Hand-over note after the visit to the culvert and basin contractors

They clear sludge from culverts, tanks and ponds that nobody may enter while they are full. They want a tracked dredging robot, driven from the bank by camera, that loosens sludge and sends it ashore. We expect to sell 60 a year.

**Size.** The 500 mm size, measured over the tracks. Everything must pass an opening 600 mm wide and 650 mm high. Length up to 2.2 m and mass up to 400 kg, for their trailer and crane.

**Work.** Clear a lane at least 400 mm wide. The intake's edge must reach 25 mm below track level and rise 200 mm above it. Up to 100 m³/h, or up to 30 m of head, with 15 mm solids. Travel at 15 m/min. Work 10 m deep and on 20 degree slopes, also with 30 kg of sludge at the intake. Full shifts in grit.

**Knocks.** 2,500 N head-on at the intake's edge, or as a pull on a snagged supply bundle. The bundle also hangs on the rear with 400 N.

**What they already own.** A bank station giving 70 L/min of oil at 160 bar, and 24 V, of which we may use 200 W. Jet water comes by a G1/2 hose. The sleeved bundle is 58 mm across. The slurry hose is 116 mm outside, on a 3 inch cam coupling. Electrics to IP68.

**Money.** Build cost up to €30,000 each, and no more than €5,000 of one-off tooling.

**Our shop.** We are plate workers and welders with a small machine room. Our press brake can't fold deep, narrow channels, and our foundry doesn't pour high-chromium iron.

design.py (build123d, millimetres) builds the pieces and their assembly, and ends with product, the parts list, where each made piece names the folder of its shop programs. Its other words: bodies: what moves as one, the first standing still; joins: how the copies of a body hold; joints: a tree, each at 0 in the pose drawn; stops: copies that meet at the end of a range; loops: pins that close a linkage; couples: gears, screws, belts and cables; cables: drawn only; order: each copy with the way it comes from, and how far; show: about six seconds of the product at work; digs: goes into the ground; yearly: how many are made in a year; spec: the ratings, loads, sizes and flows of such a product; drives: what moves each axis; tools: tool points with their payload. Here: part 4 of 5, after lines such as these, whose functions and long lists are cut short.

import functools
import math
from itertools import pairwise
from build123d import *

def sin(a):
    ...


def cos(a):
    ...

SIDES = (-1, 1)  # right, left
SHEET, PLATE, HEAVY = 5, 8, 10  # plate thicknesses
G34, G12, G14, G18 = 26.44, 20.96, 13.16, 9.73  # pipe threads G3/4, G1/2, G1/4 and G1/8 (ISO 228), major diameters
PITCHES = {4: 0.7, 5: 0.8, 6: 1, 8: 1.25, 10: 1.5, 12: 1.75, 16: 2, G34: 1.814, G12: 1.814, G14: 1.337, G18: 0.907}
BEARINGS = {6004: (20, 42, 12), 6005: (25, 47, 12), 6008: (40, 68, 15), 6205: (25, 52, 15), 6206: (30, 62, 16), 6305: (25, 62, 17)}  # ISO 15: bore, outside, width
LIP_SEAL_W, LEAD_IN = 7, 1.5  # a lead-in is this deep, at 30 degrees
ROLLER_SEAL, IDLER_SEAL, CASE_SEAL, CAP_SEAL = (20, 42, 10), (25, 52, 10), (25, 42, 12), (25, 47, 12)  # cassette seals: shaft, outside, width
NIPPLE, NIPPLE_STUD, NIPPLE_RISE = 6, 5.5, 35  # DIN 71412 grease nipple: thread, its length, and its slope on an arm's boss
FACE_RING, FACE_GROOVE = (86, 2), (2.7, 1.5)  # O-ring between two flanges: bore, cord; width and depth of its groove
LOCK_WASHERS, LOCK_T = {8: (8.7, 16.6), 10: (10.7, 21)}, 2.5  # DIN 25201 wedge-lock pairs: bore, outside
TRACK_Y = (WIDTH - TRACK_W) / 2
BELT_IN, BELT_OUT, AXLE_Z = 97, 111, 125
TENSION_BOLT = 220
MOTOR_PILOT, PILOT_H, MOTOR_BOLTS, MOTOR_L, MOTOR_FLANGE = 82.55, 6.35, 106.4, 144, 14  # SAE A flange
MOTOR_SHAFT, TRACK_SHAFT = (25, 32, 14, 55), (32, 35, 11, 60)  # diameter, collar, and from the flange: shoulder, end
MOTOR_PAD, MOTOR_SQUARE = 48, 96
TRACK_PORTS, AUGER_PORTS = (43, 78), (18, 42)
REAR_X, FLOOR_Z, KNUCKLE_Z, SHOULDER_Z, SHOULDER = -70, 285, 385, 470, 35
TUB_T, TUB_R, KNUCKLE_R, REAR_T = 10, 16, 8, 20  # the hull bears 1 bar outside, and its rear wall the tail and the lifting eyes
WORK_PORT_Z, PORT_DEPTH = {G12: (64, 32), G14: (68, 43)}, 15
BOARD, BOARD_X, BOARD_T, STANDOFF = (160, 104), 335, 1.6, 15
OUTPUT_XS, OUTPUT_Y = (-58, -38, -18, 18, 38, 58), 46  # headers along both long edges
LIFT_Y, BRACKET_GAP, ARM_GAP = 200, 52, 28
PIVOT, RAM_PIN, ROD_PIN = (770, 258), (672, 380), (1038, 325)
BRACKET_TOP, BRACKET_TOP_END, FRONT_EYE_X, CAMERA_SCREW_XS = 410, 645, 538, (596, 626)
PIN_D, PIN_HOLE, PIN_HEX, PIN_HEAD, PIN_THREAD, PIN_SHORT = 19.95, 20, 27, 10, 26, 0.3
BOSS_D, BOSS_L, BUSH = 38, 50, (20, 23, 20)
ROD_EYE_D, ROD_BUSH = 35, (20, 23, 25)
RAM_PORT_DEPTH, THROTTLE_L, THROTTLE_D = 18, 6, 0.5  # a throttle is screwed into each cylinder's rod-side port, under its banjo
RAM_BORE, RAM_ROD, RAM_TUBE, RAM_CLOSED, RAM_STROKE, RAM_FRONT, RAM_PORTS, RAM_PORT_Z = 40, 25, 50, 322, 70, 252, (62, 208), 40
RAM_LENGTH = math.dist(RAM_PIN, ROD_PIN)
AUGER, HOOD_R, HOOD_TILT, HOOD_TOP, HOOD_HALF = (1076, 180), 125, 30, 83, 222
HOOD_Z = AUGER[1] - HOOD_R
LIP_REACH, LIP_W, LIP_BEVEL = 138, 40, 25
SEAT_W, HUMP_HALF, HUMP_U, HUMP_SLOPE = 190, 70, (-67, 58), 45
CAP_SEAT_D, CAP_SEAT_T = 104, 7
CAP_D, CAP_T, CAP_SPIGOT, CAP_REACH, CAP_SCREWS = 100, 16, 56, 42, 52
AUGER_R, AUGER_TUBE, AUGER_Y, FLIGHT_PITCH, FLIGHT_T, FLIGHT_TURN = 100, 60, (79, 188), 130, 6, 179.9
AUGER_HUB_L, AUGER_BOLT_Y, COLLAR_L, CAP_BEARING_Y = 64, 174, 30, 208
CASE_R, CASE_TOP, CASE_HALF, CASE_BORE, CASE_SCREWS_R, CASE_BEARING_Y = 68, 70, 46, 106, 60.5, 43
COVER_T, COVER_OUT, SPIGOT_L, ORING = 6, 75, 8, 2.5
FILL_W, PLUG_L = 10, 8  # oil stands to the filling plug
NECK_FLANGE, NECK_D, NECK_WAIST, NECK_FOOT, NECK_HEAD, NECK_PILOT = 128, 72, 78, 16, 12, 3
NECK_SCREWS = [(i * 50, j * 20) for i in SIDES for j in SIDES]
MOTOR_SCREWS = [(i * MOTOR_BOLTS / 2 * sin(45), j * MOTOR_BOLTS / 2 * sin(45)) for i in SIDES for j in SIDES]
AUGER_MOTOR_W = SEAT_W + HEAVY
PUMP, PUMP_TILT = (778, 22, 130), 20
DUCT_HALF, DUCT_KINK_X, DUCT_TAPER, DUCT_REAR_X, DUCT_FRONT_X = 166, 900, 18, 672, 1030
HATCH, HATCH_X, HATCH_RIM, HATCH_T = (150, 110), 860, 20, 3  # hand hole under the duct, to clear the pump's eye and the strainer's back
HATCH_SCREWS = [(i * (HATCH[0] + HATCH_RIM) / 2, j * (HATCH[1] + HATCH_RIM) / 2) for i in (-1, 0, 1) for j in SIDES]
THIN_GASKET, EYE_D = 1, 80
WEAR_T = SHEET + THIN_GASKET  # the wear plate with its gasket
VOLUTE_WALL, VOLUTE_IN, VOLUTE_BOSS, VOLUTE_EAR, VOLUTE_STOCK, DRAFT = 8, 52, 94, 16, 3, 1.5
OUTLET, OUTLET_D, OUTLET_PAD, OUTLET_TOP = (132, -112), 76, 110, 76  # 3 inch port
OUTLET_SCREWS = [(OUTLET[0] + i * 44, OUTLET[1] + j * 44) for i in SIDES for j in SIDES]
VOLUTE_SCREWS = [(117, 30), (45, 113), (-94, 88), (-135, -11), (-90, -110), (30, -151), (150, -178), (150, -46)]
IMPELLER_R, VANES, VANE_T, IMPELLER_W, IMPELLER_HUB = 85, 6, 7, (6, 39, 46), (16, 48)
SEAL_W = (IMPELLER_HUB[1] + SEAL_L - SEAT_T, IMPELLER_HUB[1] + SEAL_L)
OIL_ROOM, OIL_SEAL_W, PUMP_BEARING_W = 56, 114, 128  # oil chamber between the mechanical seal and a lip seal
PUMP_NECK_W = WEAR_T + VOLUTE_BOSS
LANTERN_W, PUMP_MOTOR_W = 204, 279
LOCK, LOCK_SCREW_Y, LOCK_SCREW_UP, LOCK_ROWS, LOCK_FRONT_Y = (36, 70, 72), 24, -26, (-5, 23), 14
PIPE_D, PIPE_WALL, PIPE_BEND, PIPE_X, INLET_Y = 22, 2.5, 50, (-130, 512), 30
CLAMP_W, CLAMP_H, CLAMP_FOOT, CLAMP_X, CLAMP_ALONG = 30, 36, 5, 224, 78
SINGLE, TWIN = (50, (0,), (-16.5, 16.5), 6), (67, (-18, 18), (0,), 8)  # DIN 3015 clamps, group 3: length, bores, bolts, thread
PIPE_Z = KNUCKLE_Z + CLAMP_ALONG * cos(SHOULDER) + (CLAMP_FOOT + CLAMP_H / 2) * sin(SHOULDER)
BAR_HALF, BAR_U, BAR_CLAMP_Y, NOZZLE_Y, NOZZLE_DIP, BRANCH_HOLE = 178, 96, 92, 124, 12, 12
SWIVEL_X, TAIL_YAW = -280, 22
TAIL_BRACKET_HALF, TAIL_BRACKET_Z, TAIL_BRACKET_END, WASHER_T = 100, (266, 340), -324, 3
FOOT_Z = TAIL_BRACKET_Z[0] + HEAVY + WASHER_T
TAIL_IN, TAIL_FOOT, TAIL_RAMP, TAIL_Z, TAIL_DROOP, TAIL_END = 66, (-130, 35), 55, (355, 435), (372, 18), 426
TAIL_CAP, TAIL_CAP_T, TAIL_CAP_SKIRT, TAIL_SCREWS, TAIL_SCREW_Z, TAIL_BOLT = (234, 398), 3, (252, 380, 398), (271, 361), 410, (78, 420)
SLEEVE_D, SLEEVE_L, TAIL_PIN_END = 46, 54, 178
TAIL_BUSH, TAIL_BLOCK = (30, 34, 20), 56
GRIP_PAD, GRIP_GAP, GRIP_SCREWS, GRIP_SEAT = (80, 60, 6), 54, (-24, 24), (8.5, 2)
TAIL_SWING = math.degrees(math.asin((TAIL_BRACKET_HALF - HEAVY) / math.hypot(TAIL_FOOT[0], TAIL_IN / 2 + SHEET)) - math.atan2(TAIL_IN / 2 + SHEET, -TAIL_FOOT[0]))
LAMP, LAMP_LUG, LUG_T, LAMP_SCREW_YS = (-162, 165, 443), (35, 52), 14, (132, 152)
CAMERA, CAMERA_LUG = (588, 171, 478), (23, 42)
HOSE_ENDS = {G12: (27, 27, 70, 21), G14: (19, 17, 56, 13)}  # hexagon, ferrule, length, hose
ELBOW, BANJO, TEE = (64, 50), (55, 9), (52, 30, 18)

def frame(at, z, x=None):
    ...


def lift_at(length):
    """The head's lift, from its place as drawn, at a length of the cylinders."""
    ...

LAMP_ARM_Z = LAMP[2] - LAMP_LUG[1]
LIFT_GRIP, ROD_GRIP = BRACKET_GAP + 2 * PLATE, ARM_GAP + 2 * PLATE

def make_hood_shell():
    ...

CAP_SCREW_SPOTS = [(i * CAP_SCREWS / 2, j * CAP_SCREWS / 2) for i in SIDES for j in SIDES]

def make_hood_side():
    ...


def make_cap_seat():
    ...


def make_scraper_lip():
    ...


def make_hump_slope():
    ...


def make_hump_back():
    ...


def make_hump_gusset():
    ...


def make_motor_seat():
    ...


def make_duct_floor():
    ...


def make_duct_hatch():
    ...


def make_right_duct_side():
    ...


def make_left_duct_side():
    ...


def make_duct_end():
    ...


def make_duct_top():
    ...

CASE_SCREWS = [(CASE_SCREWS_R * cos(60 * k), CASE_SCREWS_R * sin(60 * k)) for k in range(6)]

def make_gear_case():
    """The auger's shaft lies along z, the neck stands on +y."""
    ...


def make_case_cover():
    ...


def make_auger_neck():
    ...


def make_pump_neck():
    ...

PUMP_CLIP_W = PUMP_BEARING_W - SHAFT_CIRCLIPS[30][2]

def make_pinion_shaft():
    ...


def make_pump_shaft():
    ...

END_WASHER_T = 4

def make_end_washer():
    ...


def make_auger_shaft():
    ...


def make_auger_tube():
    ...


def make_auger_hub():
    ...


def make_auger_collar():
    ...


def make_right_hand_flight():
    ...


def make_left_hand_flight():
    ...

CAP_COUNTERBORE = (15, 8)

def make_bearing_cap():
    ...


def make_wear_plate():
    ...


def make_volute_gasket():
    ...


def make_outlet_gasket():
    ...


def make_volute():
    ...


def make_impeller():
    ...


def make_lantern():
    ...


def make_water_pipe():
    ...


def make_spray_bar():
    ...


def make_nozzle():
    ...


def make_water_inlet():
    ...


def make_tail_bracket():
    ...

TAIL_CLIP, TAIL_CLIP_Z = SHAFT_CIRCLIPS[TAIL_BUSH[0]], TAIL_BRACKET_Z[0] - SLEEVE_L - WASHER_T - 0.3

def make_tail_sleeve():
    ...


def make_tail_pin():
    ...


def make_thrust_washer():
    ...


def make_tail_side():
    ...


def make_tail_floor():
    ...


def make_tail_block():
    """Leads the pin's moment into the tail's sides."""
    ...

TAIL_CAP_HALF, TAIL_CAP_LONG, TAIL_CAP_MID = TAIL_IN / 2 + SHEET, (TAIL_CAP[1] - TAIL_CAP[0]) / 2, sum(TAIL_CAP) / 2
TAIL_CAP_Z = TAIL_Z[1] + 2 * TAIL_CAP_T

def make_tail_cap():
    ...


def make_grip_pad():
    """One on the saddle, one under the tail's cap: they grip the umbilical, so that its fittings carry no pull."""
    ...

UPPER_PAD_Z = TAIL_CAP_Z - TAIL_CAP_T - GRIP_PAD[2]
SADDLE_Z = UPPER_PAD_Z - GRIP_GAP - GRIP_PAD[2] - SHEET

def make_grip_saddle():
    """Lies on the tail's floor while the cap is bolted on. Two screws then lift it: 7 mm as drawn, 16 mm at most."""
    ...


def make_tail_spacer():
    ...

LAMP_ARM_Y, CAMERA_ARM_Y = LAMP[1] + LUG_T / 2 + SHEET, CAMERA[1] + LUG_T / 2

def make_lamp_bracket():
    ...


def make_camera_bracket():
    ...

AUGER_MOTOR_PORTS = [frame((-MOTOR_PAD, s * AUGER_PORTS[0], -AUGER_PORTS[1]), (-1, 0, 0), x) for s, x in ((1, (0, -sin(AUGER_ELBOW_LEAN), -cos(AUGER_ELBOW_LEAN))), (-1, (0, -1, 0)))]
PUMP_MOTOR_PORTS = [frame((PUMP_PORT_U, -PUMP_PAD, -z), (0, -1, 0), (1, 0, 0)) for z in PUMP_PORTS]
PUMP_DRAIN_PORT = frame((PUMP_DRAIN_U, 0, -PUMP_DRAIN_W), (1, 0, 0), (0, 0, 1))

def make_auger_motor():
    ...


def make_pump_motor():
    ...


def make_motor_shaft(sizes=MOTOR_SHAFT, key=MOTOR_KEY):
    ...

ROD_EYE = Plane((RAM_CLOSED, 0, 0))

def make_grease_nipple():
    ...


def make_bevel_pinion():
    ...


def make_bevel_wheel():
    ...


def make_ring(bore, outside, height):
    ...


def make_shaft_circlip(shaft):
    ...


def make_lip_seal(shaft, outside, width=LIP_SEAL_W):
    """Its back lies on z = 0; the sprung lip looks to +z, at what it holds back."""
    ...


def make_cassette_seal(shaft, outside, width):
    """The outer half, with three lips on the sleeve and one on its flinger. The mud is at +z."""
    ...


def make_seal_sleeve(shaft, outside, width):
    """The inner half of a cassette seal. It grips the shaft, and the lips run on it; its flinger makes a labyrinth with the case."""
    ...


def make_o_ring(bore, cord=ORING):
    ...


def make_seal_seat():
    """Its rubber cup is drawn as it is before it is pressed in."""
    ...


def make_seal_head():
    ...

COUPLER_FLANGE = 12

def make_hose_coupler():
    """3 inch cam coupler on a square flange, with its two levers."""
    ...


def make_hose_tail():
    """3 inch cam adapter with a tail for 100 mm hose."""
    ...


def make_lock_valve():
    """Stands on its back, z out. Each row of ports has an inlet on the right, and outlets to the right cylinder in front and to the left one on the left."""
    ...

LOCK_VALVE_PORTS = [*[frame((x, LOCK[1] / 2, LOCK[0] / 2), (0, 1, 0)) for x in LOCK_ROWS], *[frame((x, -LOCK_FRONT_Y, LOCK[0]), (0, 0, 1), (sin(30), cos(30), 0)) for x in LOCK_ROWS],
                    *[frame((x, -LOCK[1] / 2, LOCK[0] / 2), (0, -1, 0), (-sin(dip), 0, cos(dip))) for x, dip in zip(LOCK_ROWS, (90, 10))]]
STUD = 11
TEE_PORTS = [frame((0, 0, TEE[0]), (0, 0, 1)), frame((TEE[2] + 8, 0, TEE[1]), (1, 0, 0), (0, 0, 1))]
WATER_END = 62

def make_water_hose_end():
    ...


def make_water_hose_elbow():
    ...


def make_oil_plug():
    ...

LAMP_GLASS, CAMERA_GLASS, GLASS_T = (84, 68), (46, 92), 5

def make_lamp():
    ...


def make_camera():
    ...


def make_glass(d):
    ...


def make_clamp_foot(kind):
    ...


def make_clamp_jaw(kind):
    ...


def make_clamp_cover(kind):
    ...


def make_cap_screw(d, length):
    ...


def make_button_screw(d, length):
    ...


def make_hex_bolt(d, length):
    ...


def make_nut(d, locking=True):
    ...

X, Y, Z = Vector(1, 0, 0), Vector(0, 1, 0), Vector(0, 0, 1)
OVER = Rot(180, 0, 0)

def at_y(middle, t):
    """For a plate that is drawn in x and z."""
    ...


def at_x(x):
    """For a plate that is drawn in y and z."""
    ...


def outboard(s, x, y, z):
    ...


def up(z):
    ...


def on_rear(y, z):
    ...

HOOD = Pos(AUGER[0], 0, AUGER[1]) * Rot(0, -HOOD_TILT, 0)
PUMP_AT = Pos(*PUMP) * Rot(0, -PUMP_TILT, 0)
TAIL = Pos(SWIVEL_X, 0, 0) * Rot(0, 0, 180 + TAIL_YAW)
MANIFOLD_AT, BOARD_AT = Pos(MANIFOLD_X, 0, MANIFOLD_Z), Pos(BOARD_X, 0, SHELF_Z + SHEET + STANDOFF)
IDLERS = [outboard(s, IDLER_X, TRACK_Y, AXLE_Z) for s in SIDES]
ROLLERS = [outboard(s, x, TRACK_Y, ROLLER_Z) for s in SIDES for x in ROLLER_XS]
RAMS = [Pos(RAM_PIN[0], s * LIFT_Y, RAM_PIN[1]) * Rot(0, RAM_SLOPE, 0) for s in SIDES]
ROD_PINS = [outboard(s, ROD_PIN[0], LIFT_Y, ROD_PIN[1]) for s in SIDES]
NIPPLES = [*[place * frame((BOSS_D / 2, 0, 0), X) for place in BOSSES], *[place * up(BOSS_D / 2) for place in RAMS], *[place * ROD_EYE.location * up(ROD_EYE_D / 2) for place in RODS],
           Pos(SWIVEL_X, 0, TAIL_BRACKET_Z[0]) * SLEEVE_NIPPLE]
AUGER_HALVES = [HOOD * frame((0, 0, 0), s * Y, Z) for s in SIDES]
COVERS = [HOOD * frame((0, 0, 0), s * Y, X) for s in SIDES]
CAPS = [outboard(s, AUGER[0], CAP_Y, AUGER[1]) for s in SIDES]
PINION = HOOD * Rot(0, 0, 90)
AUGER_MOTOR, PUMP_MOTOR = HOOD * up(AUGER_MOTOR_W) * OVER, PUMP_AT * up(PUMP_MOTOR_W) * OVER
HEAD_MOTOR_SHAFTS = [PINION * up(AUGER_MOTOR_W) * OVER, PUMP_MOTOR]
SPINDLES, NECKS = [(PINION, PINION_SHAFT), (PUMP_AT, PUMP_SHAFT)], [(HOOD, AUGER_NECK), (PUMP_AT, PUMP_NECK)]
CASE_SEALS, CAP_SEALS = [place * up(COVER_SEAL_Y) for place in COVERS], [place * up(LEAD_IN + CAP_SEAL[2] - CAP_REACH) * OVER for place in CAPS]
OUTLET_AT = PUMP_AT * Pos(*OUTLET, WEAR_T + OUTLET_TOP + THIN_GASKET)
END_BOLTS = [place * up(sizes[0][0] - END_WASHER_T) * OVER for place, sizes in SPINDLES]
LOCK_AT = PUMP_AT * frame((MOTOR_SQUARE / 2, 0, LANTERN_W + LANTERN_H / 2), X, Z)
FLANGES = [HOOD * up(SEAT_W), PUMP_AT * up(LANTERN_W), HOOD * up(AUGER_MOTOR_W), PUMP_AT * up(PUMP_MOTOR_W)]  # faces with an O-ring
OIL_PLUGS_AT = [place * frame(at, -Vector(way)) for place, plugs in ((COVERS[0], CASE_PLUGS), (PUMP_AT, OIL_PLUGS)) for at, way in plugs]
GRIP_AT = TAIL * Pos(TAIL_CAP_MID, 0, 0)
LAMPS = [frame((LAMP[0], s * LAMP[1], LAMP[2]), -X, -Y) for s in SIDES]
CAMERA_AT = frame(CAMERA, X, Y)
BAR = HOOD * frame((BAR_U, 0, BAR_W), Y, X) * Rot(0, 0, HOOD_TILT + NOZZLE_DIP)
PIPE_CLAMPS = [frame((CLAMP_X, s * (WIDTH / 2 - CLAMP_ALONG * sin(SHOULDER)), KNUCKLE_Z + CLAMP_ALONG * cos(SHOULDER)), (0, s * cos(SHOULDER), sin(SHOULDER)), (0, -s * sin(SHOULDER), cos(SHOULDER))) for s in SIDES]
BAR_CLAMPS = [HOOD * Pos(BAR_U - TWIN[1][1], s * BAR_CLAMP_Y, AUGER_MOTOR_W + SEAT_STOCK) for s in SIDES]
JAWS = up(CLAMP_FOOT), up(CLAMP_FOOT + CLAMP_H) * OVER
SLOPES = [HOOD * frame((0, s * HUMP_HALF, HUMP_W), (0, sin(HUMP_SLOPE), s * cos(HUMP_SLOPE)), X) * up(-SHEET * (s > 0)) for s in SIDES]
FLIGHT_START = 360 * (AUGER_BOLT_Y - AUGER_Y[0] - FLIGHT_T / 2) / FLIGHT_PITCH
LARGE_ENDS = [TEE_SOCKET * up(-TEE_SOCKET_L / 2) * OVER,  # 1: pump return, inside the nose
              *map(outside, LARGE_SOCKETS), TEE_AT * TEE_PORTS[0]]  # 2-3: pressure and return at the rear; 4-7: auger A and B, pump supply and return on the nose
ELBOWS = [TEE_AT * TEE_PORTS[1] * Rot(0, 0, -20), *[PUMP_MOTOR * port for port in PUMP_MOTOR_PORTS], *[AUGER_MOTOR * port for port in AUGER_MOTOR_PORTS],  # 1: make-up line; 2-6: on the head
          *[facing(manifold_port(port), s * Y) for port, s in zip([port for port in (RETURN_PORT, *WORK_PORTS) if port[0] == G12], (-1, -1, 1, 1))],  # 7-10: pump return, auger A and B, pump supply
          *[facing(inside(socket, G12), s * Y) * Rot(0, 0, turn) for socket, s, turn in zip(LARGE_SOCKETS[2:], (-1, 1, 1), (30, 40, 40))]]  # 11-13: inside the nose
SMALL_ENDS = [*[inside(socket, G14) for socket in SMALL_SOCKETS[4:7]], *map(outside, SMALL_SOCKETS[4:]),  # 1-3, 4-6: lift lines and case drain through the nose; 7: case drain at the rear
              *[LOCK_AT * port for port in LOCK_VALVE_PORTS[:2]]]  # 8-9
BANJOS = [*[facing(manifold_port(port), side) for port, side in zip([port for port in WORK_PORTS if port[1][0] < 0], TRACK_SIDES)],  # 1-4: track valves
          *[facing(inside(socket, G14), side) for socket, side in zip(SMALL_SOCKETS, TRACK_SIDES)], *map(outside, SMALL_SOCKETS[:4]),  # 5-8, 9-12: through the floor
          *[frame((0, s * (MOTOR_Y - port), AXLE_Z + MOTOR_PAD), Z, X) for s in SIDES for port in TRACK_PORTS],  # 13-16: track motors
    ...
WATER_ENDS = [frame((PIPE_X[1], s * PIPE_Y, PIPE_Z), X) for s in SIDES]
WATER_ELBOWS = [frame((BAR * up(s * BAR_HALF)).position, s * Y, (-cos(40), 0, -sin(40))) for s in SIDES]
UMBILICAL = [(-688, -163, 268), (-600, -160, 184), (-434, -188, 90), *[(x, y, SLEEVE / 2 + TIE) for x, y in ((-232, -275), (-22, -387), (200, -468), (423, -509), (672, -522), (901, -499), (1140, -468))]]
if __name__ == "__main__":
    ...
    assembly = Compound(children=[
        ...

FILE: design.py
        *[place * make_grease_nipple() for place in NIPPLES],  # Grease nipple

        frame((AUGER[0], 0, HOOD_Z), Z, -X) * make_hood_shell(),  # Hood shell-1
        *[Pos(AUGER[0], 0, AUGER[1]) * at_y(s * (HOOD_HALF + SHEET / 2), SHEET) * make_hood_side() for s in SIDES],  # Hood side
        *[place * up(-CAP_SEAT_T) * make_cap_seat() for place in CAPS],  # Cap seat
        Pos(AUGER[0] + LIP_REACH - LIP_W, 0, HOOD_Z) * make_scraper_lip(),  # Scraper lip-1
        *[place * make_hump_slope() for place in SLOPES],  # Hump slope
        HOOD * at_x(HUMP_U[0] - SHEET) * make_hump_back(),  # Hump back-1
        *[HOOD * frame((HUMP_U[1] + SHEET * (s < 0), 0, 0), s * X, s * Y) * make_hump_gusset() for s in SIDES],  # Hump gusset
        HOOD * up(SEAT_W) * make_motor_seat(),  # Motor seat-1
        up(HOOD_Z) * make_duct_floor(),  # Duct floor-1
        Pos(HATCH_X, 0, HOOD_Z - HATCH_T) * make_duct_hatch(),  # Duct hatch-1
        *[Pos(HATCH_X + x, y, HOOD_Z - HATCH_T) * OVER * make_button_screw(6, 10) for x, y in HATCH_SCREWS],  # Hatch screw
        frame((DUCT_KINK_X, -DUCT_HALF, 0), Y, -X) * make_right_duct_side(),  # Right duct side-1
        frame((DUCT_KINK_X, DUCT_HALF, 0), -Y, -X) * make_left_duct_side(),  # Left duct side-1
        up(HOOD_Z + SHEET) * at_x(DUCT_REAR_X - SHEET) * make_duct_end(),  # Duct end-1
        PUMP_AT * Pos(0, -PUMP[1], -PLATE) * make_duct_top(),  # Duct top-1

        COVERS[0] * make_gear_case(),  # Gear case-1
        *[place * make_case_cover() for place in COVERS],  # Case cover
        *[place * up(CASE_HALF - 4.1) * make_o_ring(CASE_BORE - 4) for place in COVERS],  # Cover O-ring
        *[place * make_cassette_seal(*CASE_SEAL) for place in CASE_SEALS],  # Case seal
        *[place * make_seal_sleeve(*CASE_SEAL) for place in CASE_SEALS],  # Case seal sleeve
        *[place * make_oil_plug() for place in OIL_PLUGS_AT],  # Oil plug
        *[place * Pos(x, y, CASE_HALF + COVER_T) * make_cap_screw(6, 16) for place in COVERS for x, y in CASE_SCREWS],  # Cover screw
        AUGER_HALVES[1] * make_auger_shaft(),  # Auger shaft-1
        AUGER_HALVES[1] * make_bevel_wheel(),  # Bevel wheel-1
        PINION * make_bevel_pinion(),  # Bevel pinion-1
        PINION * make_pinion_shaft(),  # Pinion shaft-1
        HOOD * make_auger_neck(),  # Auger neck-1
        *[place * up(sizes[0] - 4.1) * make_o_ring(NECK_D - 4) for place, sizes in NECKS],  # Neck O-ring
        *[place * Pos(u, y, sizes[0] + NECK_FOOT) * make_hex_bolt(8, 30) for place, sizes in NECKS for u, y in NECK_SCREWS],  # Neck screw
        *[place * up(sizes[0][0] - END_WASHER_T) * make_end_washer() for place, sizes in SPINDLES],  # End washer
        *[place * up(LOCK_T) * make_hex_bolt(8, 20) for place in END_BOLTS],  # End bolt
        *[place * up(-FACE_GROOVE[1] / 2) * make_o_ring(*FACE_RING) for place in FLANGES],  # Pilot O-ring
        AUGER_MOTOR * make_auger_motor(),  # Auger motor-1
        HEAD_MOTOR_SHAFTS[0] * make_motor_shaft(),  # Auger motor shaft-1
        *[HOOD * Pos(u, y, AUGER_MOTOR_W + MOTOR_FLANGE) * make_cap_screw(10, 35) for u, y in MOTOR_SCREWS],  # Auger motor screw
        *[place * make_auger_tube() for place in AUGER_HALVES],  # Auger tube
        *[place * make_auger_hub() for place in AUGER_HALVES],  # Auger hub
        *[place * make_auger_collar() for place in AUGER_HALVES],  # Auger collar
        *[AUGER_HALVES[0] * up(AUGER_Y[0] + k * FLIGHT_PITCH / 2) * Rot(0, 0, FLIGHT_START + 180 * k) * make_left_hand_flight() for k in (0, 1)],  # Left-hand flight
        *[AUGER_HALVES[1] * up(AUGER_Y[0] + k * FLIGHT_PITCH / 2) * Rot(0, 0, 180 * k - FLIGHT_START) * make_right_hand_flight() for k in (0, 1)],  # Right-hand flight
        *[HOOD * frame((AUGER_TUBE / 2, s * AUGER_BOLT_Y, 0), X) * make_hex_bolt(8, 70) for s in SIDES],  # Auger bolt
        *[HOOD * frame((-AUGER_TUBE / 2, s * AUGER_BOLT_Y, 0), -X) * make_nut(8) for s in SIDES],  # Auger nut
        *[place * make_bearing_cap() for place in CAPS],  # Bearing cap
        *[place * make_cassette_seal(*CAP_SEAL) for place in CAP_SEALS],  # Cap seal
        *[place * make_seal_sleeve(*CAP_SEAL) for place in CAP_SEALS],  # Cap seal sleeve
        *[place * Pos(x, y, CAP_T - CAP_COUNTERBORE[1]) * make_cap_screw(8, 20) for place in CAPS for x, y in CAP_SCREW_SPOTS],  # Cap screw

        PUMP_AT * make_wear_plate(),  # Wear plate-1
        PUMP_AT * up(SHEET) * make_volute_gasket(),  # Volute gasket-1
        PUMP_AT * up(WEAR_T) * make_volute(),  # Volute-1
        *[PUMP_AT * Pos(u, y, WEAR_T + VOLUTE_EAR) * make_cap_screw(8, 30) for u, y in VOLUTE_SCREWS],  # Volute screw
        PUMP_AT * make_impeller(),  # Impeller-1
        PUMP_AT * up(IMPELLER_HUB[1]) * make_seal_head(),  # Seal head-1
        PUMP_AT * up(SEAL_W[0]) * make_seal_seat(),  # Seal seat-1
        PUMP_AT * make_pump_shaft(),  # Pump shaft-1
        PUMP_AT * make_pump_neck(),  # Pump neck-1
        PUMP_AT * up(OIL_SEAL_W + LIP_SEAL_W) * OVER * make_lip_seal(25, 47),  # Oil seal-1
        PUMP_AT * up(PUMP_CLIP_W + 0.05) * make_shaft_circlip(30),  # Pump circlip-1
        PUMP_AT * up(LANTERN_W) * make_lantern(),  # Lantern-1
        PUMP_MOTOR * make_pump_motor(),  # Pump motor-1
        PUMP_MOTOR * make_motor_shaft(),  # Pump motor shaft-1
        *[PUMP_AT * Pos(u, y, PUMP_MOTOR_W + MOTOR_FLANGE) * make_cap_screw(10, 100) for u, y in MOTOR_SCREWS],  # Pump motor screw
        OUTLET_AT * up(-THIN_GASKET) * make_outlet_gasket(),  # Outlet gasket-1
        OUTLET_AT * make_hose_coupler(),  # Hose coupler-1
        OUTLET_AT * make_hose_tail(),  # Hose tail-1
        *[OUTLET_AT * Pos(u - OUTLET[0], y - OUTLET[1], COUPLER_FLANGE) * make_cap_screw(8, 25) for u, y in OUTLET_SCREWS],  # Outlet screw
        LOCK_AT * make_lock_valve(),  # Lock valve-1
        *[LOCK_AT * Pos(LOCK_SCREW_UP, s * LOCK_SCREW_Y, LOCK[0]) * make_cap_screw(6, 45) for s in SIDES],  # Lock valve screw

        up(PIPE_Z) * make_water_pipe(),  # Water pipe-1
        Pos(PIPE_X[0], INLET_Y, PIPE_Z + PIPE_D / 2) * make_water_inlet(),  # Water inlet-1
        BAR * make_spray_bar(),  # Spray bar-1
        *[BAR * frame((PIPE_D / 2, 0, s * NOZZLE_Y), X) * make_nozzle() for s in SIDES],  # Nozzle
        *[place * make_water_hose_end() for place in WATER_ENDS],  # Water hose end
        *[place * make_water_hose_elbow() for place in WATER_ELBOWS],  # Water hose elbow
        *[place * make_clamp_foot(SINGLE) for place in PIPE_CLAMPS],  # Pipe clamp foot
        *[place * jaw * make_clamp_jaw(SINGLE) for place in PIPE_CLAMPS for jaw in JAWS],  # Pipe clamp jaw
        *[place * up(CLAMP_FOOT + CLAMP_H) * make_clamp_cover(SINGLE) for place in PIPE_CLAMPS],  # Pipe clamp cover
        *[place * Pos(x, 0, CLAMP_FOOT + CLAMP_H + 3) * make_hex_bolt(6, 40) for place in PIPE_CLAMPS for x in SINGLE[2]],  # Pipe clamp bolt
        *[place * make_clamp_foot(TWIN) for place in BAR_CLAMPS],  # Bar clamp foot
        *[place * jaw * make_clamp_jaw(TWIN) for place in BAR_CLAMPS for jaw in JAWS],  # Bar clamp jaw
        *[place * up(CLAMP_FOOT + CLAMP_H) * make_clamp_cover(TWIN) for place in BAR_CLAMPS],  # Bar clamp cover
        *[place * up(CLAMP_FOOT + CLAMP_H + 3) * make_hex_bolt(8, 40) for place in BAR_CLAMPS],  # Bar clamp bolt

        up(TAIL_BRACKET_Z[0]) * make_tail_bracket(),  # Tail bracket-1
        Pos(SWIVEL_X, 0, TAIL_BRACKET_Z[0]) * make_tail_sleeve(),  # Tail sleeve-1
        *[Pos(SWIVEL_X, 0, TAIL_BRACKET_Z[0] + z) * make_ring(*TAIL_BUSH) for z in (1 - SLEEVE_L, HEAVY - TAIL_BUSH[2] - 1.5)],  # Tail bush
        *[Pos(SWIVEL_X, 0, z) * make_thrust_washer() for z in (FOOT_Z - WASHER_T, TAIL_BRACKET_Z[0] - SLEEVE_L - WASHER_T)],  # Thrust washer
        TAIL * make_tail_pin(),  # Tail pin-1
        TAIL * up(TAIL_CLIP_Z - TAIL_CLIP[1] - 0.05) * make_shaft_circlip(TAIL_BUSH[0]),  # Tail circlip-1
        TAIL * up(FOOT_Z) * make_tail_floor(),  # Tail floor-1
        TAIL * up(FOOT_Z + SHEET) * make_tail_block(),  # Tail block-1
        *[TAIL * at_y(s * (TAIL_IN + SHEET) / 2, SHEET) * make_tail_side() for s in SIDES],  # Tail side
        TAIL * Pos(TAIL_CAP_MID, 0, TAIL_CAP_Z) * OVER * make_tail_cap(),  # Tail cap-1
        *[TAIL * outboard(s, x, TAIL_CAP_HALF + TAIL_CAP_T, TAIL_SCREW_Z) * make_hex_bolt(5, 8) for s in SIDES for x in TAIL_SCREWS],  # Tail cap bolt

        *[GRIP_AT * up(z) * make_grip_pad() for z in (SADDLE_Z + SHEET, UPPER_PAD_Z)],  # Grip pad
        GRIP_AT * up(SADDLE_Z) * make_grip_saddle(),  # Grip saddle-1
        *[GRIP_AT * Pos(s, 0, SADDLE_Z + GRIP_SEAT[1] - 30) * OVER * make_hex_bolt(8, 30) for s in GRIP_SCREWS],  # Grip screw
        *[GRIP_AT * Pos(s, 0, TAIL_Z[0]) * OVER * make_nut(8, False) for s in GRIP_SCREWS],  # Grip nut
        TAIL * outboard(1, TAIL_BOLT[0], 0, TAIL_BOLT[1]) * make_tail_spacer(),  # Tail spacer-1
        TAIL * outboard(1, TAIL_BOLT[0], TAIL_CAP_HALF, TAIL_BOLT[1]) * make_hex_bolt(8, 90),  # Tail bolt-1
        TAIL * outboard(-1, TAIL_BOLT[0], TAIL_CAP_HALF, TAIL_BOLT[1]) * make_nut(8),  # Tail nut-1

        *[frame((REAR_X, s * LAMP_ARM_Y, LAMP_ARM_Z), -X, s * Y) * make_lamp_bracket() for s in SIDES],  # Lamp bracket
        *[place * make_lamp() for place in LAMPS],  # Lamp
        *[place * up(LAMP_GLASS[1]) * make_glass(LAMP_GLASS[0]) for place in LAMPS],  # Lamp glass
        frame((CAMERA[0] + CAMERA_LUG[0], CAMERA_ARM_Y, BRACKET_TOP), Z, -Y) * make_camera_bracket(),  # Camera bracket-1
        CAMERA_AT * make_camera(),  # Camera-1
        CAMERA_AT * up(CAMERA_GLASS[1]) * make_glass(CAMERA_GLASS[0]),  # Camera glass-1
        *[place * make_hex_bolt(6, 12) for place in [*[on_rear(s * y, LAMP_ARM_Z) * up(SHEET) for s in SIDES for y in LAMP_SCREW_YS], *[Pos(x, LIFT_Y, BRACKET_TOP + SHEET) for x in CAMERA_SCREW_XS]]],  # Bracket bolt
        *[place * make_hex_bolt(8, 16) for place in [*[outboard(s, LAMP[0] - LAMP_LUG[0], LAMP_ARM_Y, LAMP_ARM_Z) for s in SIDES], outboard(1, CAMERA[0] + CAMERA_LUG[0], CAMERA_ARM_Y + SHEET, CAMERA[2] - CAMERA_LUG[1])]],  # Lamp bolt
    ])


# ---------------------------------------------------------------- the product

def n(name, *numbers):
    return [f"{name}-{k}" for k in numbers]


def span(name, first, last):
    return n(name, *range(first, last + 1))


def xyz(v):
    return [round(c, 4) for c in Vector(v)]


def axis_of(place):
    return Plane(place).z_dir


GREEN, S235, S355, C45 = "#62d40a paint", "mild steel S235", "structural steel S355", "steel C45"
STAINLESS, HARD_STAINLESS, BRIGHT, ZINC = "stainless steel 304", "stainless steel 420", "bright steel", "zinc steel"


def made(material, finish, *names, **more):
    return {name: {"folder": name.lower().replace(" ", "_").replace("-", "_"), "material": material, "finish": finish, **more} for name in names}


def thread(male, d, start, to, pitch=None):
    return {"male": male, "d": d, "pitch": pitch or PITCHES[d], "from": xyz(start), "to": xyz(to)}


def port(d, place, depth=PORT_DEPTH):
    return thread(False, d, place.position, (place * up(-depth)).position)


def stud(d, length=STUD, pitch=None):
    return thread(True, d, (0, 0, 0), (0, 0, -length), pitch)


def unit(name, material, finish, grams, *threads):
    return {"bought": name, "material": material, "finish": finish, "grams": grams, **({"threads": list(threads)} if threads else {})}


def circlip(name, grams):
    return {**unit(name, "spring steel", "blackened spring steel", grams), "flexible": True}


def standard(name, finish=None):
    return {"bought": name, **({"finish": finish} if finish else {})}


def stainless(name, finish="stainless steel"):
    return {**standard(name, finish), "material": "stainless steel A2"}


def clamp(use, name, kind):
    length, _, bolts, d = kind
    return {f"{use} clamp foot": unit(f"weld plate for {name}", "mild steel", GREEN, round(1.3 * length), *[port(d, Pos(x, 0, CLAMP_FOOT + 8), CLAMP_FOOT + 8) for x in bolts]),
            f"{use} clamp jaw": unit(f"half of a {name}", "PP", GREEN, round(0.3 * length)),
            f"{use} clamp cover": unit(f"cover plate for {name}", "mild steel", GREEN, round(0.7 * length)),
            f"{use} clamp bolt": standard(f"ISO4017 M{d}x40", GREEN)}


def pin_thread(grip):
    return thread(True, 16, (0, 0, -2 - grip), (0, 0, 1 - grip - PIN_THREAD))


def lug_thread(z, reach):
    return thread(False, 8, (-LUG_T / 2, -reach, z), (LUG_T / 2, -reach, z))


TRACK_MOTOR = "orbital hydraulic motor 160 cm3, 300 N m at 140 bar, SAE A flange, 32 mm keyed shaft"
AUGER_MOTOR_UNIT = "orbital hydraulic motor 63 cm3, 140 N m at 160 bar, square flange, 25 mm keyed shaft"
PUMP_MOTOR_UNIT = "axial piston hydraulic motor 20 cm3, 46 N m at 160 bar, 3500 rpm, with anti-cavitation check valve, make-up port and case drain"
RAM = "hydraulic cylinder 40/25 x 70, eye ends bored 23 for bushes and tapped M6, 180 bar"
MECHANICAL_SEAL = "mechanical seal 25 mm, rubber bellows and cup, silicon carbide faces, EN 12756, 40 mm long as fitted"
CAM_COUPLING = "cam and groove coupling 3 inch, flanged coupler with adapter and hose tail"
LAMP_UNIT, CAMERA_UNIT = "underwater LED lamp 24 V 18 W, IP68", "underwater camera 1080p with LED ring, 24 V 8 W, IP68"
SHAFT_END = thread(False, 8, (0, 0, TRACK_SHAFT[3]), (0, 0, TRACK_SHAFT[3] - 18))
MUD_SEAL = "cassette shaft seal {} x {} x {} for mud, 2 bar, greased nbr lips on their own hardened stainless sleeve with flinger"
GREASED_BUSH = "wrapped bronze bush {} x {} x {}, CuSn8 with grease pockets"
PROPORTIONAL_COILS = "24 V coils of 19 ohm, full flow at 0.8 A"

pieces = {
    **made(S235, GREEN, "Hull tub", "Rear wall", "Nose", "Deck", "Lid", "Mounting plate", "Large socket", "Small socket", "Tee socket", "Rear cross plate", "Front cross plate", "Chassis web",
           "Right frame half", "Left frame half", "Fork plate", "Fork bridge", "Bracket top", "Hood shell", "Hood side", "Cap seat", "Hump slope", "Hump back", "Hump gusset", "Motor seat", "Duct floor", "Right duct side", "Left duct side",
           "Duct end", "Duct top", "Duct hatch", "Auger tube", "Water pipe", "Water inlet", "Spray bar", "Nozzle", "Tail bracket", "Tail sleeve", "Tail floor",
           "Tail side", "Tail cap", "Tail spacer", "Hub cap", "Eye cup", "Shelf post", "Board shelf", "Grip saddle"),
    **made(S235, ZINC, "Pressure pipe", "Tank pipe"),
    **made(S355, GREEN, "Motor plate", "Sprocket hub", "Lift bracket", "Arm plate", "Arm boss", "Auger hub", "Auger collar", "Left-hand flight", "Right-hand flight", "Tail block"),
    **made(C45, GREEN, "Idler", "Roller"),
    **made(HARD_STAINLESS, GREEN, "Lift pin", threads=[pin_thread(LIFT_GRIP)]),
    **made(HARD_STAINLESS, "stainless steel", "Rod pin", threads=[pin_thread(ROD_GRIP)]),
    **made("duplex stainless steel 1.4462", GREEN, "Tail pin"),
    **made(C45, BRIGHT, "Pinion shaft"),
    **made(C45, ZINC, "Manifold"),
    **made(STAINLESS, "stainless steel", "Idler axle", "Roller axle", "End washer", "Frame shim"),
    **made(HARD_STAINLESS, "stainless steel", "Auger shaft", "Pump shaft"),  # from bar that comes tempered, 1.4021 +QT800
    **made("wear steel 450 HB", GREEN, "Scraper lip", "Wear plate", "Sprocket"),
    **made("ductile iron", GREEN, "Volute"),
    **made("alloy steel 42CrMo4", GREEN, "Impeller"),
    **made(S355, GREEN, "Gear case", "Case cover", "Bearing cap", "Auger neck", "Pump neck", "Lantern"),
    **made(S355, "black paint", "Lamp bracket", "Camera bracket"),
    **made("phosphor bronze", "bronze", "Thrust washer"),
    **made("rubber NBR", "black rubber", "Lid gasket", "Volute gasket", "Outlet gasket", "Grip pad"),
    **made("FR4", "green", "Valve board"),
    "Track": unit("rubber track 120 x 60 x 30, endless belt with steel cords and drive bars", "rubber", "black rubber", 7500),
    "Track motor": unit(TRACK_MOTOR, "cast iron", GREEN, 6000, *[port(G14, frame((MOTOR_PAD, 0, -z), X)) for z in TRACK_PORTS]),
    "Track motor shaft": unit(TRACK_MOTOR, "steel", BRIGHT, 670, SHAFT_END),
    "Auger motor": unit(AUGER_MOTOR_UNIT, "cast iron", GREEN, 5800, *[port(G12, place) for place in AUGER_MOTOR_PORTS]),
    "Auger motor shaft": unit(AUGER_MOTOR_UNIT, "steel", BRIGHT, 480),
    "Pump motor": unit(PUMP_MOTOR_UNIT, "cast iron", GREEN, 6300, port(G14, PUMP_DRAIN_PORT), *[port(G12, place) for place in PUMP_MOTOR_PORTS]),
    "Pump motor shaft": unit(PUMP_MOTOR_UNIT, "steel", BRIGHT, 480),
    "Cylinder barrel": unit(RAM, "steel", GREEN, 2500, port(NIPPLE, up(BOSS_D / 2), (BOSS_D - BUSH[1]) / 2), *[port(G14, Pos(x, 0, RAM_PORT_Z), RAM_PORT_DEPTH) for x in RAM_PORTS]),
    "Cylinder rod": unit(RAM, "steel, hard chromed", GREEN, 1360, port(NIPPLE, ROD_EYE.location * up(ROD_EYE_D / 2), (ROD_EYE_D - ROD_BUSH[1]) / 2)),
    "Port throttle": unit(f"screw-in hydraulic orifice G1/4, {THROTTLE_D} mm, with strainer, hexagon socket 6, 315 bar", "stainless steel", "stainless steel", 5, stud(G14, THROTTLE_L)),
    "Grease nipple": unit("grease nipple M6, DIN 71412 A, straight, stainless", "stainless steel", "stainless steel", 3.1, stud(NIPPLE, NIPPLE_STUD)),
    "Bevel pinion": unit("straight bevel gear module 4, 16 teeth, ratio 1.5, hardened, bore 25 with keyway", "hardened steel", "blackened steel", 380),
    "Bevel wheel": unit("straight bevel gear module 4, 24 teeth, ratio 1.5, hardened, bore 25 with keyway", "hardened steel", "blackened steel", 780),
    "Seal head": unit(MECHANICAL_SEAL, "rubber NBR", "stainless steel", 70),
    "Seal seat": unit(MECHANICAL_SEAL, "rubber NBR", "dark grey", 20),
    "Hose coupler": unit(CAM_COUPLING, "aluminium", "aluminium", 900),
    "Hose tail": {**unit(CAM_COUPLING, "aluminium", "polished aluminium", 670), "inside": "#4a5060 paint"},
    "Track valve": unit(f"proportional hydraulic solenoid valve 4/3, ISO 4401-03, closed centre, 8 L/min, {PROPORTIONAL_COILS}, 315 bar", "cast iron", "dark grey paint", 2100),
    "Auger valve": unit(f"proportional hydraulic solenoid valve 4/3, ISO 4401-03, A and B to tank at centre, 15 L/min, {PROPORTIONAL_COILS}, 315 bar", "cast iron", "dark grey paint", 2100),
    "Lift valve": unit("hydraulic solenoid valve 4/3, ISO 4401-03, A and B to tank at centre, 0.8 mm throttle in P, 24 V 30 W, 315 bar", "cast iron", "dark grey paint", 2000),
    "Pump valve": unit(f"proportional hydraulic solenoid valve, pressure-compensated flow regulator from P to A, shut without current, ISO 4401-03, 60 L/min, {PROPORTIONAL_COILS}, 315 bar", "cast iron", "dark grey paint", 1500),
    "Lock valve": unit("double pilot-operated hydraulic check valve for two cylinders, G1/4, 250 bar", "steel", GREEN, 1200, *[port(G14, place, 12) for place in LOCK_VALVE_PORTS]),
    "Pressure sensor": unit("oil pressure sensor 250 bar, 5 V, G1/4", "stainless steel", "stainless steel", 90, stud(G14)),
    "Leak probe": unit("optical leak sensor for water and oil, 5 V, M4 stud", "PA6", "black plastic", 8, stud(4, 6)),
    "Port plug": unit("screw plug DIN 908 G1/2 with seal", "steel", ZINC, 42, stud(G12)),
    "Drain plug": unit("screw plug DIN 908 G1/4 with seal, stainless", "stainless steel", "stainless steel", 18, stud(G14)),
    "Oil plug": unit("taper screw plug DIN 906 R1/8, hexagon socket 5, stainless", "stainless steel", "stainless steel", 4, stud(G18, PLUG_L)),
    "Relief valve": unit("housing relief valve G3/4, soft seat, opens outward at 0.3 bar, 70 L/min at 0.8 bar, stainless", "stainless steel", "stainless steel", 200, stud(G34, 16)),
    "Pipe coupling": unit("hydraulic male stud fitting 18 L x G1/2 with cutting ring, ISO 8434-1, 315 bar", "steel", ZINC, 130, stud(G12)),
    "Pipe elbow": unit("hydraulic adjustable stud elbow fitting 18 L x G1/2 with cutting ring, ISO 8434-1, 315 bar", "steel", ZINC, 230, stud(G12)),
    "Large hose end": unit("crimped hydraulic hose fitting DN12, straight, with G1/2 adapter", "steel", ZINC, 210, stud(G12)),
    "Hose elbow": unit("crimped hydraulic hose fitting DN12, 90 degrees, with G1/2 adapter", "steel", ZINC, 250, stud(G12)),
    "Small hose end": unit("crimped hydraulic hose fitting DN6, straight, with swivel nut and G1/4 adapter", "steel", ZINC, 85, stud(G14)),
    "Banjo": unit("crimped hydraulic banjo fitting DN6 with G1/4 hollow bolt", "steel", "#d8bd7a zinc steel", 110, stud(G14)),
    "Tee": unit("hydraulic run tee fitting G1/2", "steel", ZINC, 190, stud(G12), *[port(G12, place, STUD + 1) for place in TEE_PORTS]),
    "Water hose end": unit("crimped hose fitting DN12, straight, with cutting ring for 22 mm tube", "stainless steel", "stainless steel", 190),
    "Water hose elbow": unit("crimped hose fitting DN12, 90 degrees, with cutting ring for 22 mm tube", "stainless steel", "stainless steel", 260),
    "Lamp gland": unit("stainless cable gland M16 x 1.5 with O-ring, cable 5 to 9 mm, IP68 to 5 bar", "stainless steel", "stainless steel", 30, stud(16, 7, 1.5)),
    "Umbilical gland": unit("stainless cable gland M20 x 1.5 with O-ring, cable 7 to 13 mm, IP68 to 5 bar", "stainless steel", "stainless steel", 47, stud(20, 7, 1.5)),
    "Eye bolt": unit("eye bolt DIN580 M10, 230 kg, stainless A2", "stainless steel", "stainless steel", 100, stud(10, 17)),
    "Lamp": unit(LAMP_UNIT, "stainless steel", "polished stainless steel", 950, lug_thread(*LAMP_LUG)),
    "Lamp glass": unit(LAMP_UNIT, "glass", "clear", 70),
    "Camera": unit(CAMERA_UNIT, "stainless steel", "polished stainless steel", 800, lug_thread(*CAMERA_LUG)),
    "Camera glass": unit(CAMERA_UNIT, "glass", "clear", 20),
    **clamp("Pipe", "pipe clamp DIN 3015-1 group 3, 22 mm", SINGLE), **clamp("Bar", "twin pipe clamp DIN 3015-3 group 3, 22 mm", TWIN),
    "Standoff": unit("male-female hexagon standoff M4 x 15 + 8, 7 across flats, brass", "brass", "brass", 5, stud(4, 8), port(4, up(STANDOFF), 8)),
    **{name: unit(GREASED_BUSH.format(*sizes), "phosphor bronze", "bronze", grams) for name, sizes, grams in (("Bush", BUSH, 17), ("Rod bush", ROD_BUSH, 21), ("Tail bush", TAIL_BUSH, 34))},
    **{f"{use} {half}": unit(MUD_SEAL.format(*sizes), material, finish, grams)
       for use, sizes, weights in (("Idler", IDLER_SEAL, (24, 15)), ("Roller", ROLLER_SEAL, (16, 10)), ("Case", CASE_SEAL, (16, 11)), ("Cap", CAP_SEAL, (22, 14)))
       for (half, material, finish), grams in zip((("seal", "rubber NBR", "black rubber"), ("seal sleeve", "hardened stainless steel", "blackened stainless steel")), weights)},
    "Oil seal": unit("rotary shaft seal 25 x 47 x 7, pressure type for 3 bar, nbr, stainless spring", "rubber", "black rubber", 17),
    "Circlip 62": circlip("bore circlip DIN 472 62 x 2, groove 65 x 2.15", 11.2),
    "Circlip 52": circlip("bore circlip DIN 472 52 x 2, groove 55 x 2.15", 8.8),
    "Circlip 42": circlip("bore circlip DIN 472 42 x 1.75, groove 44.5 x 1.85", 5.4),
    "Pump circlip": circlip("shaft circlip DIN 471 30 x 1.5, groove 28.6 x 1.6", 3.3),
    "Tail circlip": {**circlip("shaft circlip DIN 471 30 x 1.5, groove 28.6 x 1.6, stainless", 3.3), "material": "stainless spring steel", "finish": "stainless steel"},
    "Track key": unit("parallel key DIN6885 A 10 x 8 x 45, steel C45", C45, BRIGHT, 27),
    "Long key": unit("parallel key DIN6885 A 8 x 7 x 32, steel C45", C45, BRIGHT, 13),
    "Auger key": unit("parallel key DIN6885 A 8 x 7 x 56, stainless A4", "stainless steel", "stainless steel", 24),
    "Short key": unit("parallel key DIN6885 A 8 x 7 x 25, steel C45", C45, BRIGHT, 10),
    "Impeller key": unit("parallel key DIN6885 A 6 x 6 x 25, steel C45", C45, BRIGHT, 7),
    "Sealing washer": unit("bonded sealing washer M8, 8.4 x 16 x 1.6, stainless", "stainless steel", "stainless steel", 1.8),
    "Small lock washer": unit("wedge-lock washer pair DIN 25201 M8, 8.7 x 16.6 x 2.5, stainless", "stainless steel", "stainless steel", 2.8),
    "Large lock washer": unit("wedge-lock washer pair DIN 25201 M10, 10.7 x 21 x 2.5", "hardened steel", GREEN, 4.4),
    **{f"{part} ring {number}": standard(f"BEARING {number}") for number in (6004, 6005, 6205) for part in ("Inner", "Outer")},  # all are 2RS, greased for life, and of clearance C3 for their tight seats
    **{f"{part} ring {number}": unit("deep groove ball bearing {}-{}, {} x {} x {}".format(number, kind, *BEARINGS[number]), "bearing steel 100Cr6", BRIGHT, grams)
       for number, kind, weights in ((6008, "2RS", (60, 130)), (6206, "2RS C3", (65, 135)), (6305, "2RS C3", (65, 165))) for part, grams in zip(("Inner", "Outer"), weights)},
    "Cover O-ring": standard("ORING 102x2.5"), "Neck O-ring": standard("ORING 68x2.5"), "Pilot O-ring": standard("ORING 86x2"),
    "Hatch screw": stainless("ISO7380 M6x10"), "Shelf screw": stainless("ISO4762 M6x16"), "Grip screw": stainless("ISO4017 M8x30"), "Grip nut": stainless("ISO4032 M8"),
    "Lid screw": stainless("ISO7380 M8x20", "blackened stainless steel"), "Cap screw": stainless("ISO4762 M8x20", "blackened stainless steel"),
    "Manifold screw": stainless("ISO4762 M8x90"), "Valve screw": stainless("ISO4762 M5x50"), "Board screw": stainless("ISO4762 M4x8"),
    "Track motor screw": standard("ISO4762 M12x45", GREEN), "Track motor nut": standard("ISO7040 M12", GREEN), "Cover screw": standard("ISO4762 M6x16", GREEN), "Neck screw": standard("ISO4017 M8x30", GREEN),
    "Auger motor screw": standard("ISO4762 M10x35", GREEN), "Pump motor screw": standard("ISO4762 M10x100", GREEN), "Volute screw": standard("ISO4762 M8x30", GREEN),
    "Lock valve screw": standard("ISO4762 M6x45", GREEN), "Hub bolt": standard("ISO4017 M8x25", GREEN), "Tension bolt": standard(f"ISO4017 M12x{TENSION_BOLT}", GREEN),
    "Idler bolt": standard("ISO4017 M10x25", GREEN), "Roller bolt": standard("ISO4017 M10x35", GREEN), "End bolt": stainless("ISO4017 M8x20"),
    "Auger bolt": standard("ISO4017 M8x70", GREEN), "Outlet screw": stainless("ISO4762 M8x25"),
    "Tail cap bolt": standard("ISO4017 M5x8", GREEN), "Tail bolt": standard("ISO4017 M8x90", GREEN), "Bracket bolt": stainless("ISO4017 M6x12"),
    "Lamp bolt": stainless("ISO4017 M8x16"), "Tension nut": standard("ISO4032 M12", GREEN), "Pin nut": standard("ISO7040 M16", GREEN),
    "Auger nut": standard("ISO7040 M8", GREEN), "Tail nut": standard("ISO7040 M8", GREEN), "Pin washer": standard("ISO7089 M16", GREEN),
}

HANDS = {1: "right", 2: "left"}
ROLLER_NAMES = {1: "right rear roller", 2: "right front roller", 3: "left rear roller", 4: "left front roller"}


def pair(name, k):
    return n(name, 2 * k - 1, 2 * k)


def bearing(number, k):
    return [f"Inner ring {number}-{k}", f"Outer ring {number}-{k}"]


FRAME_HALVES = [*pair("Right frame half", 1), *pair("Left frame half", 1)]
HOOD_WELDMENT = ["Hood shell-1", *pair("Hood side", 1), "Scraper lip-1", *pair("Hump slope", 1), "Hump back-1", *pair("Hump gusset", 1), "Motor seat-1", "Duct floor-1", "Right duct side-1",
                 "Left duct side-1", "Duct end-1", "Duct top-1", *span("Arm plate", 1, 4), *pair("Arm boss", 1), *pair("Bar clamp foot", 1), *pair("Cap seat", 1)]
bodies = {
    "chassis": ["Hull tub-1"],
    **{f"{hand} sprocket": [f"{name}-{k}" for name in ("Sprocket", "Sprocket hub", "Hub cap", "Small lock washer", "Hub bolt", "Track motor shaft", "Track key")] for k, hand in HANDS.items()},
    **{f"{hand} idler": [f"Idler-{k}", *pair("Outer ring 6205", k), *pair("Circlip 52", k), *pair("Idler seal", k)] for k, hand in HANDS.items()},
    **{name: [f"Roller-{k}", *pair("Outer ring 6004", k), *pair("Circlip 42", k), *pair("Roller seal", k)] for k, name in ROLLER_NAMES.items()},
    "head": [*HOOD_WELDMENT, "Duct hatch-1", *span("Hatch screw", 1, 6), *span("Bush", 1, 4), *pair("Grease nipple", 1), *pair("Rod pin", 1), *pair("Pin washer", 3), *pair("Pin nut", 3), "Gear case-1", *pair("Case cover", 1), *pair("Cover O-ring", 1),
             *pair("Case seal", 1), *span("Oil plug", 1, 4), *span("Cover screw", 1, 12), "Auger neck-1", "Pump neck-1", *pair("Neck O-ring", 1), *span("Pilot O-ring", 1, 4), *span("Neck screw", 1, 8),
             *pair("Outer ring 6205", 3), *[copy for number in (6005, 6008) for copy in pair(f"Outer ring {number}", 1)], "Outer ring 6305-1", "Outer ring 6206-1", *pair("Circlip 62", 1),
             "Auger motor-1", *span("Auger motor screw", 1, 4), *pair("Bearing cap", 1), *pair("Cap seal", 1), *span("Cap screw", 1, 8), "Wear plate-1", "Volute gasket-1", "Outlet gasket-1", "Volute-1", *span("Volute screw", 1, 8),
             "Seal seat-1", "Oil seal-1", "Lantern-1", "Pump motor-1", *span("Pump motor screw", 1, 4), "Hose coupler-1", "Hose tail-1", *span("Outlet screw", 1, 4), "Lock valve-1", *pair("Lock valve screw", 1),
             *span("Small hose end", 8, 9), *span("Hose elbow", 2, 6), *span("Banjo", 22, 26), "Spray bar-1", *pair("Nozzle", 1), *pair("Water hose elbow", 1), *span("Bar clamp jaw", 1, 4), *pair("Bar clamp cover", 1), *pair("Bar clamp bolt", 1)],
    **{f"{hand} barrel": [f"Cylinder barrel-{k}", *pair("Banjo", 8 + k), *pair("Bush", 2 + k), f"Port throttle-{k}", f"Grease nipple-{2 + k}"] for k, hand in HANDS.items()},
    **{f"{hand} rod": [f"Cylinder rod-{k}", f"Rod bush-{k}", f"Grease nipple-{4 + k}"] for k, hand in HANDS.items()},
    "auger": ["Auger shaft-1", "Bevel wheel-1", "Long key-3", *pair("Inner ring 6205", 3), *pair("Inner ring 6005", 1),
              *[copy for name in ("Auger tube", "Auger hub", "Auger collar", "Left-hand flight", "Right-hand flight", "Auger key", "Auger bolt", "Auger nut", "Case seal sleeve", "Cap seal sleeve") for copy in pair(name, 1)]],
    "pinion": ["Pinion shaft-1", "Bevel pinion-1", "Short key-1", "Small lock washer-3", "Long key-1", "Auger motor shaft-1", "End washer-1", "End bolt-1", "Inner ring 6305-1", "Inner ring 6008-1"],
    "impeller": ["Pump shaft-1", "Impeller-1", "Impeller key-1", "Seal head-1", "Pump circlip-1", "Small lock washer-4", "Long key-2", "Pump motor shaft-1", "End washer-2", "End bolt-2", "Inner ring 6206-1", "Inner ring 6008-2"],
    "tail": ["Tail floor-1", "Tail block-1", *pair("Tail side", 1), "Tail pin-1", "Tail circlip-1", "Tail cap-1", *span("Tail cap bolt", 1, 4), "Tail bolt-1", "Tail nut-1", "Tail spacer-1",
             *pair("Grip pad", 1), "Grip saddle-1", *pair("Grip screw", 1), *pair("Grip nut", 1)],
}


def joined(kind, copy, *others):
    return [[copy, other, kind] for other in others]


joins = [  # all welds are MAG fillets; those of the hull and the duct run all round, to seal
    *joined("weld", "Hull tub-1", "Rear wall-1", "Nose-1", "Deck-1", "Mounting plate-1", *pair("Shelf post", 1), *span("Small socket", 1, 4), "Rear cross plate-1", "Front cross plate-1", *pair("Chassis web", 1), *pair("Pipe clamp foot", 1)),
    *joined("weld", "Rear wall-1", "Deck-1", *pair("Large socket", 1), "Small socket-8", "Tail bracket-1", *pair("Eye cup", 1)),
    *joined("weld", "Nose-1", "Deck-1", *span("Large socket", 3, 5), "Tee socket-1", *span("Small socket", 5, 7), *span("Lift bracket", 1, 4)),
    *joined("weld", "Rear cross plate-1", *pair("Chassis web", 1), *FRAME_HALVES, *pair("Motor plate", 1)),
    *joined("weld", "Front cross plate-1", *pair("Chassis web", 1), *FRAME_HALVES),
    *joined("weld", "Hood shell-1", *pair("Hood side", 1), "Scraper lip-1", *pair("Hump slope", 1), "Hump back-1", *pair("Hump gusset", 1), "Duct floor-1", "Right duct side-1", "Left duct side-1", "Duct top-1", *span("Arm plate", 1, 4)),
    *joined("weld", "Motor seat-1", *pair("Hump slope", 1), "Hump back-1", *pair("Hump gusset", 1), *pair("Bar clamp foot", 1)),
    *[join for copy in ("Duct floor-1", "Duct top-1") for join in joined("weld", copy, "Right duct side-1", "Left duct side-1", "Duct end-1")],
    *joined("weld", "Tail bracket-1", "Tail sleeve-1"), *joined("weld", "Tail floor-1", *pair("Tail side", 1), "Tail block-1"), *joined("weld", "Tail block-1", *pair("Tail side", 1), "Tail pin-1"),
    *joined("glue", "Grip saddle-1", "Grip pad-1"), *joined("glue", "Tail cap-1", "Grip pad-2"),
    *joined("weld", "Water pipe-1", "Water inlet-1"), *joined("weld", "Spray bar-1", *pair("Nozzle", 1)),
    *[join for k, flights, pipe in ((1, "Left-hand flight", "Pressure pipe-1"), (2, "Right-hand flight", "Tank pipe-1")) for join in (
        *joined("weld", f"Right frame half-{k}", f"Left frame half-{k}"), *joined("weld", f"Sprocket hub-{k}", f"Sprocket-{k}"), *joined("weld", f"Fork bridge-{k}", *pair("Fork plate", k)), *joined("weld", f"Bracket top-{k}", *pair("Lift bracket", k)),
        *joined("weld", f"Arm boss-{k}", *pair("Arm plate", k)), *joined("weld", f"Auger tube-{k}", f"Auger hub-{k}", f"Auger collar-{k}", *pair(flights, 1)), *joined("weld", *pair(flights, 1)),
        *joined("weld", f"Hood side-{k}", f"Cap seat-{k}"), *joined("press", f"Arm boss-{k}", *pair("Bush", k)), *joined("press", f"Cylinder barrel-{k}", *pair("Bush", 2 + k)), *joined("press", f"Cylinder rod-{k}", f"Rod bush-{k}"),
        *joined("press", f"Idler-{k}", *pair("Outer ring 6205", k), *pair("Idler seal", k)), *joined("press", f"Idler axle-{k}", *pair("Idler seal sleeve", k)),
        *joined("press", f"Case cover-{k}", f"Case seal-{k}", f"Outer ring 6205-{4 + k}"), *joined("press", f"Bearing cap-{k}", f"Cap seal-{k}", f"Outer ring 6005-{k}"),
        *joined("crimp", "Water pipe-1", f"Water hose end-{k}"), *joined("crimp", "Spray bar-1", f"Water hose elbow-{k}"), *joined("crimp", pipe, f"Pipe elbow-{k}", f"Pipe coupling-{k}"),  # cutting rings that a nut draws into the tube
        *joined("clamp", "Water pipe-1", *pair("Pipe clamp jaw", k)), *joined("clamp", "Spray bar-1", *pair("Bar clamp jaw", k)))],
    *[join for k in ROLLER_NAMES for join in (*joined("press", f"Roller-{k}", *pair("Outer ring 6004", k), *pair("Roller seal", k)), *joined("press", f"Roller axle-{k}", *pair("Roller seal sleeve", k)))],
    *joined("press", "Auger shaft-1", *pair("Inner ring 6205", 3), *pair("Case seal sleeve", 1), *pair("Cap seal sleeve", 1)), *joined("press", "Tail sleeve-1", *pair("Tail bush", 1)),
    *joined("press", "Pinion shaft-1", "Inner ring 6305-1", "Inner ring 6008-1"), *joined("press", "Auger neck-1", "Outer ring 6305-1"),
    *joined("press", "Pump shaft-1", "Inner ring 6206-1", "Inner ring 6008-2", "Seal head-1"), *joined("press", "Pump neck-1", "Outer ring 6206-1", "Oil seal-1"), *joined("press", "Volute-1", "Seal seat-1"),
]


def hinge(name, on, at, axis, **more):
    return {"name": name, "type": "hinge", "on": on, "moves": more.pop("moves", name), "at": xyz(at), "axis": xyz(axis), **more}


U, W = Plane(HOOD).x_dir, axis_of(HOOD)
PUMP_U, PUMP_W = Plane(PUMP_AT).x_dir, axis_of(PUMP_AT)
RAM_WAY = Plane(RAMS[0]).x_dir
joints = [
    *[hinge(f"{hand} track", "chassis", (0, s * TRACK_Y, AXLE_Z), Y, moves=f"{hand} sprocket") for s, hand in zip(SIDES, HANDS.values())],
    *[hinge(f"{hand} idler", "chassis", place.position, Y) for place, hand in zip(IDLERS, HANDS.values())],  # their forks slide to tension the tracks, and are then bolted fast
    *[hinge(name, "chassis", place.position, Y) for place, name in zip(ROLLERS, ROLLER_NAMES.values())],
    hinge("head lift", "chassis", (PIVOT[0], 0, PIVOT[1]), -Y, moves="head", range=[math.trunc(10 * lift_at(length)) / 10 for length in (RAM_CLOSED + RAM_STROKE, RAM_CLOSED)]),  # the cylinders' ends are its stops
    *[hinge(f"{hand} barrel", "chassis", place.position, Y) for place, hand in zip(RAMS, HANDS.values())],
    *[{"name": f"{hand} rod", "type": "slide", "on": f"{hand} barrel", "moves": f"{hand} rod", "at": xyz(place.position), "axis": xyz(RAM_WAY),
       "range": [RAM_CLOSED - RAM_LENGTH, RAM_CLOSED + RAM_STROKE - RAM_LENGTH]} for place, hand in zip(ROD_PINS, HANDS.values())],
    hinge("auger", "head", HOOD.position, Y),
    hinge("pinion", "head", (HOOD * up(CASE_TOP)).position, W),
    hinge("impeller", "head", (PUMP_AT * up(PUMP_NECK_W)).position, PUMP_W),
    hinge("tail swivel", "chassis", (SWIVEL_X, 0, FOOT_Z), Z, moves="tail", range=[-TAIL_SWING - TAIL_YAW, TAIL_SWING - TAIL_YAW]),
]


# ---------------------------------------------------------------- hoses and cables

TIPS = {"large": (LARGE_ENDS, up(HOSE_ENDS[G12][2])), "small": (SMALL_ENDS, up(HOSE_ENDS[G14][2])), "elbow": (ELBOWS, frame((ELBOW[0], 0, ELBOW[1]), X)), "banjo": (BANJOS, frame((BANJO[0], 0, BANJO[1]), X)),
        "water end": (WATER_ENDS, up(WATER_END)), "water elbow": (WATER_ELBOWS, frame((ELBOW[0] + 24, 0, ELBOW[1]), X))}


def tip(kind, k, body="chassis"):
    places, end = TIPS[kind]
    return body, places[k - 1] * end


def arcs_meet(first, second):
    """A hose bends evenly: between two stops on one body it lies in two arcs, which meet here."""
    (body, start, out), (other, end, back) = first, second
    chord, both, spread = end - start, out + back, max(2 - 2 * out.dot(back), 1e-6)
    if body != other or chord.length < 30 or chord.normalized().dot(both) > 1.95:
        return []
    leg = (math.sqrt(chord.dot(both) ** 2 + spread * chord.length**2) - chord.dot(both)) / spread
    return [(body, (start + end + (out - back) * leg) / 2, (chord - both * leg).normalized())]


def run(d, *stops, finish="black rubber"):
    """Stops are (body, point) or (body, place); a place's z points the way, and at the far end back along it."""
    stops = [stop if isinstance(stop, tuple) and isinstance(stop[0], str) else ("chassis", stop) for stop in stops]
    points = [at.position if isinstance(at, Location) else Vector(at) for _, at in stops]
    ways = [axis_of(at) * (-1 if k == len(stops) - 1 else 1) if isinstance(at, Location) else (points[min(k + 1, len(stops) - 1)] - points[max(k - 1, 0)]).normalized() for k, (_, at) in enumerate(stops)]
    marks = [(body, point, way) for (body, _), point, way in zip(stops, points, ways)]
    marks = [marks[0], *[mark for a, b in pairwise(marks) for mark in (*arcs_meet(a, b), b)]]
    return {"d": d, "finish": finish, "through": [[body, xyz(point), xyz(way)] for body, point, way in marks]}


def on_head(*point, way=None):
    return "head", frame(point, way) if way else point


def on_tail(*point):
    return "tail", (TAIL * Pos(*point)).position


def in_tail(s, y, z):
    return "tail", TAIL * frame((s, y, z), -X)


def out_of_tail(s, y, z, way=X):
    return "tail", TAIL * frame((s, y, z), way)


def through(place):
    """Both ends of a gland, outward."""
    return [("chassis", place * up(z)) for z in (-REAR_T - 2, 26)]


def terminal(x, y, way):
    return "chassis", BOARD_AT * frame((x, y, BOARD_T + 10), way) * up(4)


def output(s, k):
    return terminal(OUTPUT_XS[k], s * OUTPUT_Y, s * Y)


LARGE, SMALL = HOSE_ENDS[G12][3], HOSE_ENDS[G14][3]
SLEEVE_Z = UPPER_PAD_Z - GRIP_GAP / 2
TO_STATION = [out_of_tail(TAIL_DROOP[0], 0, SLEEVE_Z), out_of_tail(TAIL_END + 20, 0, SLEEVE_Z - 42, (cos(60), 0, -sin(60))), *UMBILICAL]
